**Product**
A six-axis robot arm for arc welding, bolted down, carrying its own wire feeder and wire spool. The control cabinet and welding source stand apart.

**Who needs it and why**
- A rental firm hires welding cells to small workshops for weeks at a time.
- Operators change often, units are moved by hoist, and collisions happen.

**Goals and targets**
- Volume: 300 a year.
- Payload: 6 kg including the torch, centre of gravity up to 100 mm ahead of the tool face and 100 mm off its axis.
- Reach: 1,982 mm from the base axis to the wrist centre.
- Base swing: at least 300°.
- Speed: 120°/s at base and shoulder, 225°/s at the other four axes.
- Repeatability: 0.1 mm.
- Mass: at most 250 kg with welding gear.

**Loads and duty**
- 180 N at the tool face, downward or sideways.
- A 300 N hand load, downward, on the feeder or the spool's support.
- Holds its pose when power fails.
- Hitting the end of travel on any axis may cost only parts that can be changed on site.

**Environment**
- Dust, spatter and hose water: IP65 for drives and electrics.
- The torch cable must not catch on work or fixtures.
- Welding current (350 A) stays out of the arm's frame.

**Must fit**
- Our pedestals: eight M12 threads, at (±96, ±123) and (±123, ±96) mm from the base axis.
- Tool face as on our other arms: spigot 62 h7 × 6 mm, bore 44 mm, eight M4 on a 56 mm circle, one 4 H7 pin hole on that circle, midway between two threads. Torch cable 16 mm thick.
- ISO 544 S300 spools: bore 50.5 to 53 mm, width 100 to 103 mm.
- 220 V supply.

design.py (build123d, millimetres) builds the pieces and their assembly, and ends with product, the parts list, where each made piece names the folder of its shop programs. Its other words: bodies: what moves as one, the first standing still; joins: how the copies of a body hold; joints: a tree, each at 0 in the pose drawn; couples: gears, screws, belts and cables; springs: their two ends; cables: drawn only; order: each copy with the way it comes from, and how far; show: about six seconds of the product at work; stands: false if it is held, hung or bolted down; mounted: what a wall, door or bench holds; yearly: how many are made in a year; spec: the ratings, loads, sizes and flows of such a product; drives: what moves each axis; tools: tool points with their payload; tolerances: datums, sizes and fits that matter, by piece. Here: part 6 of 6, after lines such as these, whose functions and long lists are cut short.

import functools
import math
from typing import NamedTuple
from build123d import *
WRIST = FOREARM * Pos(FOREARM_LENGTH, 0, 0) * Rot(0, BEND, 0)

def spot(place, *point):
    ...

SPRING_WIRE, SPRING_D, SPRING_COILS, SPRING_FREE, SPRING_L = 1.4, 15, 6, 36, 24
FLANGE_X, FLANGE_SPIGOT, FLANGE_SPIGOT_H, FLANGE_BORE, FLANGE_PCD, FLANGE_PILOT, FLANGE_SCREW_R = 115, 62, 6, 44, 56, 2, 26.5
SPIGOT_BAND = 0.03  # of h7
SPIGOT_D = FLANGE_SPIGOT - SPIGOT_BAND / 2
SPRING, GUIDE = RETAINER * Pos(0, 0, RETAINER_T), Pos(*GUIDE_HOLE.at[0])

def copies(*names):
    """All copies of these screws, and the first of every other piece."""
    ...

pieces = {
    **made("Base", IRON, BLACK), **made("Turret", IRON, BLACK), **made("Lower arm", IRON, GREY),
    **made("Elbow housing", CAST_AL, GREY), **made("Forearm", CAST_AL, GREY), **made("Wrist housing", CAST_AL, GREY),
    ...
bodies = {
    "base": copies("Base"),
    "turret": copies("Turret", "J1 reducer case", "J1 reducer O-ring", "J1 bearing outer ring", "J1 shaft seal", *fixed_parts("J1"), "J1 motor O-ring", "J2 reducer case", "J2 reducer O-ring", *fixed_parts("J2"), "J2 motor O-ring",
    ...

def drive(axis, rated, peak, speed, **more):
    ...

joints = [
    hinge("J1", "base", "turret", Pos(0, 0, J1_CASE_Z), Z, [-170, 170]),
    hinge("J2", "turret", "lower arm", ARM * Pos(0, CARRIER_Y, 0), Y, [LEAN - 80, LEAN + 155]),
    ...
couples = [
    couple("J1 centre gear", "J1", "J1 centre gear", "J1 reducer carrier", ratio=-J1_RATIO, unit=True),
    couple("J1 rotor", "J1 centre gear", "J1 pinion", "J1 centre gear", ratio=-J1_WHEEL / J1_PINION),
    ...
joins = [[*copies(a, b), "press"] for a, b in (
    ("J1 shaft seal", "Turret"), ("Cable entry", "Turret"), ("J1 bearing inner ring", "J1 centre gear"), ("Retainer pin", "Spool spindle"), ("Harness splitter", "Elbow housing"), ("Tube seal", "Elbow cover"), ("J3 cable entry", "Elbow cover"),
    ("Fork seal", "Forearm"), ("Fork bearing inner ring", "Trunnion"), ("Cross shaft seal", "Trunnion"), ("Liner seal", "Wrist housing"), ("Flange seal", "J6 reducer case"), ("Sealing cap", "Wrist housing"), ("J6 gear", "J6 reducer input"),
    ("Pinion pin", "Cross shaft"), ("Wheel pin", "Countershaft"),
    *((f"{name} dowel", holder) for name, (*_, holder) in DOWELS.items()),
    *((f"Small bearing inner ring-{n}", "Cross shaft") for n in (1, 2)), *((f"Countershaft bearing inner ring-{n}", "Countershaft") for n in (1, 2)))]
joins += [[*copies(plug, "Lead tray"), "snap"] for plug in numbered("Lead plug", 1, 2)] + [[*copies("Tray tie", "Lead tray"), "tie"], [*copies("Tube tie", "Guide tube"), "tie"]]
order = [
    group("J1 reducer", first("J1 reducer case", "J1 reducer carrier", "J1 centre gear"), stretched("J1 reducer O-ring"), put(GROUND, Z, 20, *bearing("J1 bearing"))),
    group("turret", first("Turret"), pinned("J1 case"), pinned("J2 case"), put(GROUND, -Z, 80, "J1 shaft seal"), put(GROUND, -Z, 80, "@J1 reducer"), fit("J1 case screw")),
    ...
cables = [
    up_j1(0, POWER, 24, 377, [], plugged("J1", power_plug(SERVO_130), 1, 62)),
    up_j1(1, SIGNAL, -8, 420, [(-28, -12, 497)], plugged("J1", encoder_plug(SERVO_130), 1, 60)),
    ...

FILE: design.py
product = {
    "name": "Six-axis welding and handling arm",
    "yearly": 300,
    "pieces": pieces,
    "bodies": bodies,
    "joins": joins,
    "tolerances": {"Tool flange": {"features": [{"at": [SPIGOT_D / 2, 0, FLANGE_X - FLANGE_SPIGOT_H / 2], "size": [-SPIGOT_BAND / 2, SPIGOT_BAND / 2]}]}},
    "joints": joints,
    "couples": couples,
    "springs": [{"copy": "Brake spring-1", "from": ["turret", list(SPRING.position)], "to": ["turret", list(spot(SPRING, 0, 0, SPRING_L))]}],
    # The motors' torque through their gearing at 70 to 80 %, less for J4 and J6, within the reducers' ratings.
    # J6 must carry 5.9 N m; its driver is limited to the 25 N m peak of its reducer, which is 0.5 N m on the bevel pair.
    "drives": [drive("J1", 750, 2200, 172), drive("J2", 1060, 2690, 135), drive("J3", 320, 960, 259), drive("J4", 45, 135, 294), drive("J5", 22, 66, 294), drive("J6", 13, 25, 427, **{"with": "J5"})],
    "tools": [{"on": "Tool flange-1", "at": list(spot(WRIST, FLANGE_X, 0, 0)), "payload_kg": 6}],
    "cables": cables,
    "order": order,
    "show": [{"move": {"J1": -45, "J2": 42, "J3": -4, "J4": 25, "J5": -35, "J6": -110}, "seconds": 1.5},
             {"move": {"J1": -5, "J2": 50, "J3": -14, "J4": 0, "J5": -30, "J6": 0, "spool": 60}, "seconds": 1.1, "steady": True},
             {"move": {"J1": 35, "J2": 42, "J3": -4, "J4": -25, "J5": -35, "J6": 120, "spool": 120}, "seconds": 1.1, "steady": True},
             {"move": {"J1": 20, "J2": 15, "J3": -30, "J4": -90, "J5": -140, "J6": 0}, "seconds": 1.2},
             {"move": {"J1": 0, "J2": 0, "J3": 0, "J4": 0, "J5": 0}, "seconds": 1.3}],
    "stands": False,
    "mounted": ["Base-1"],
    # loads: the payload at 3 g, down and across, and a hand on the feeder and on the spool
    "spec": {"grams": 210000, "volts": 220, "ip": 65,
             "loads": [{"on": "Tool flange-1", "newtons": 180, "way": way} for way in ([0, 0, -1], [0, 1, 0])] + [{"on": copy, "newtons": 300, "way": [0, 0, -1]} for copy in copies("Wire feeder", "Spool spindle")]},
}
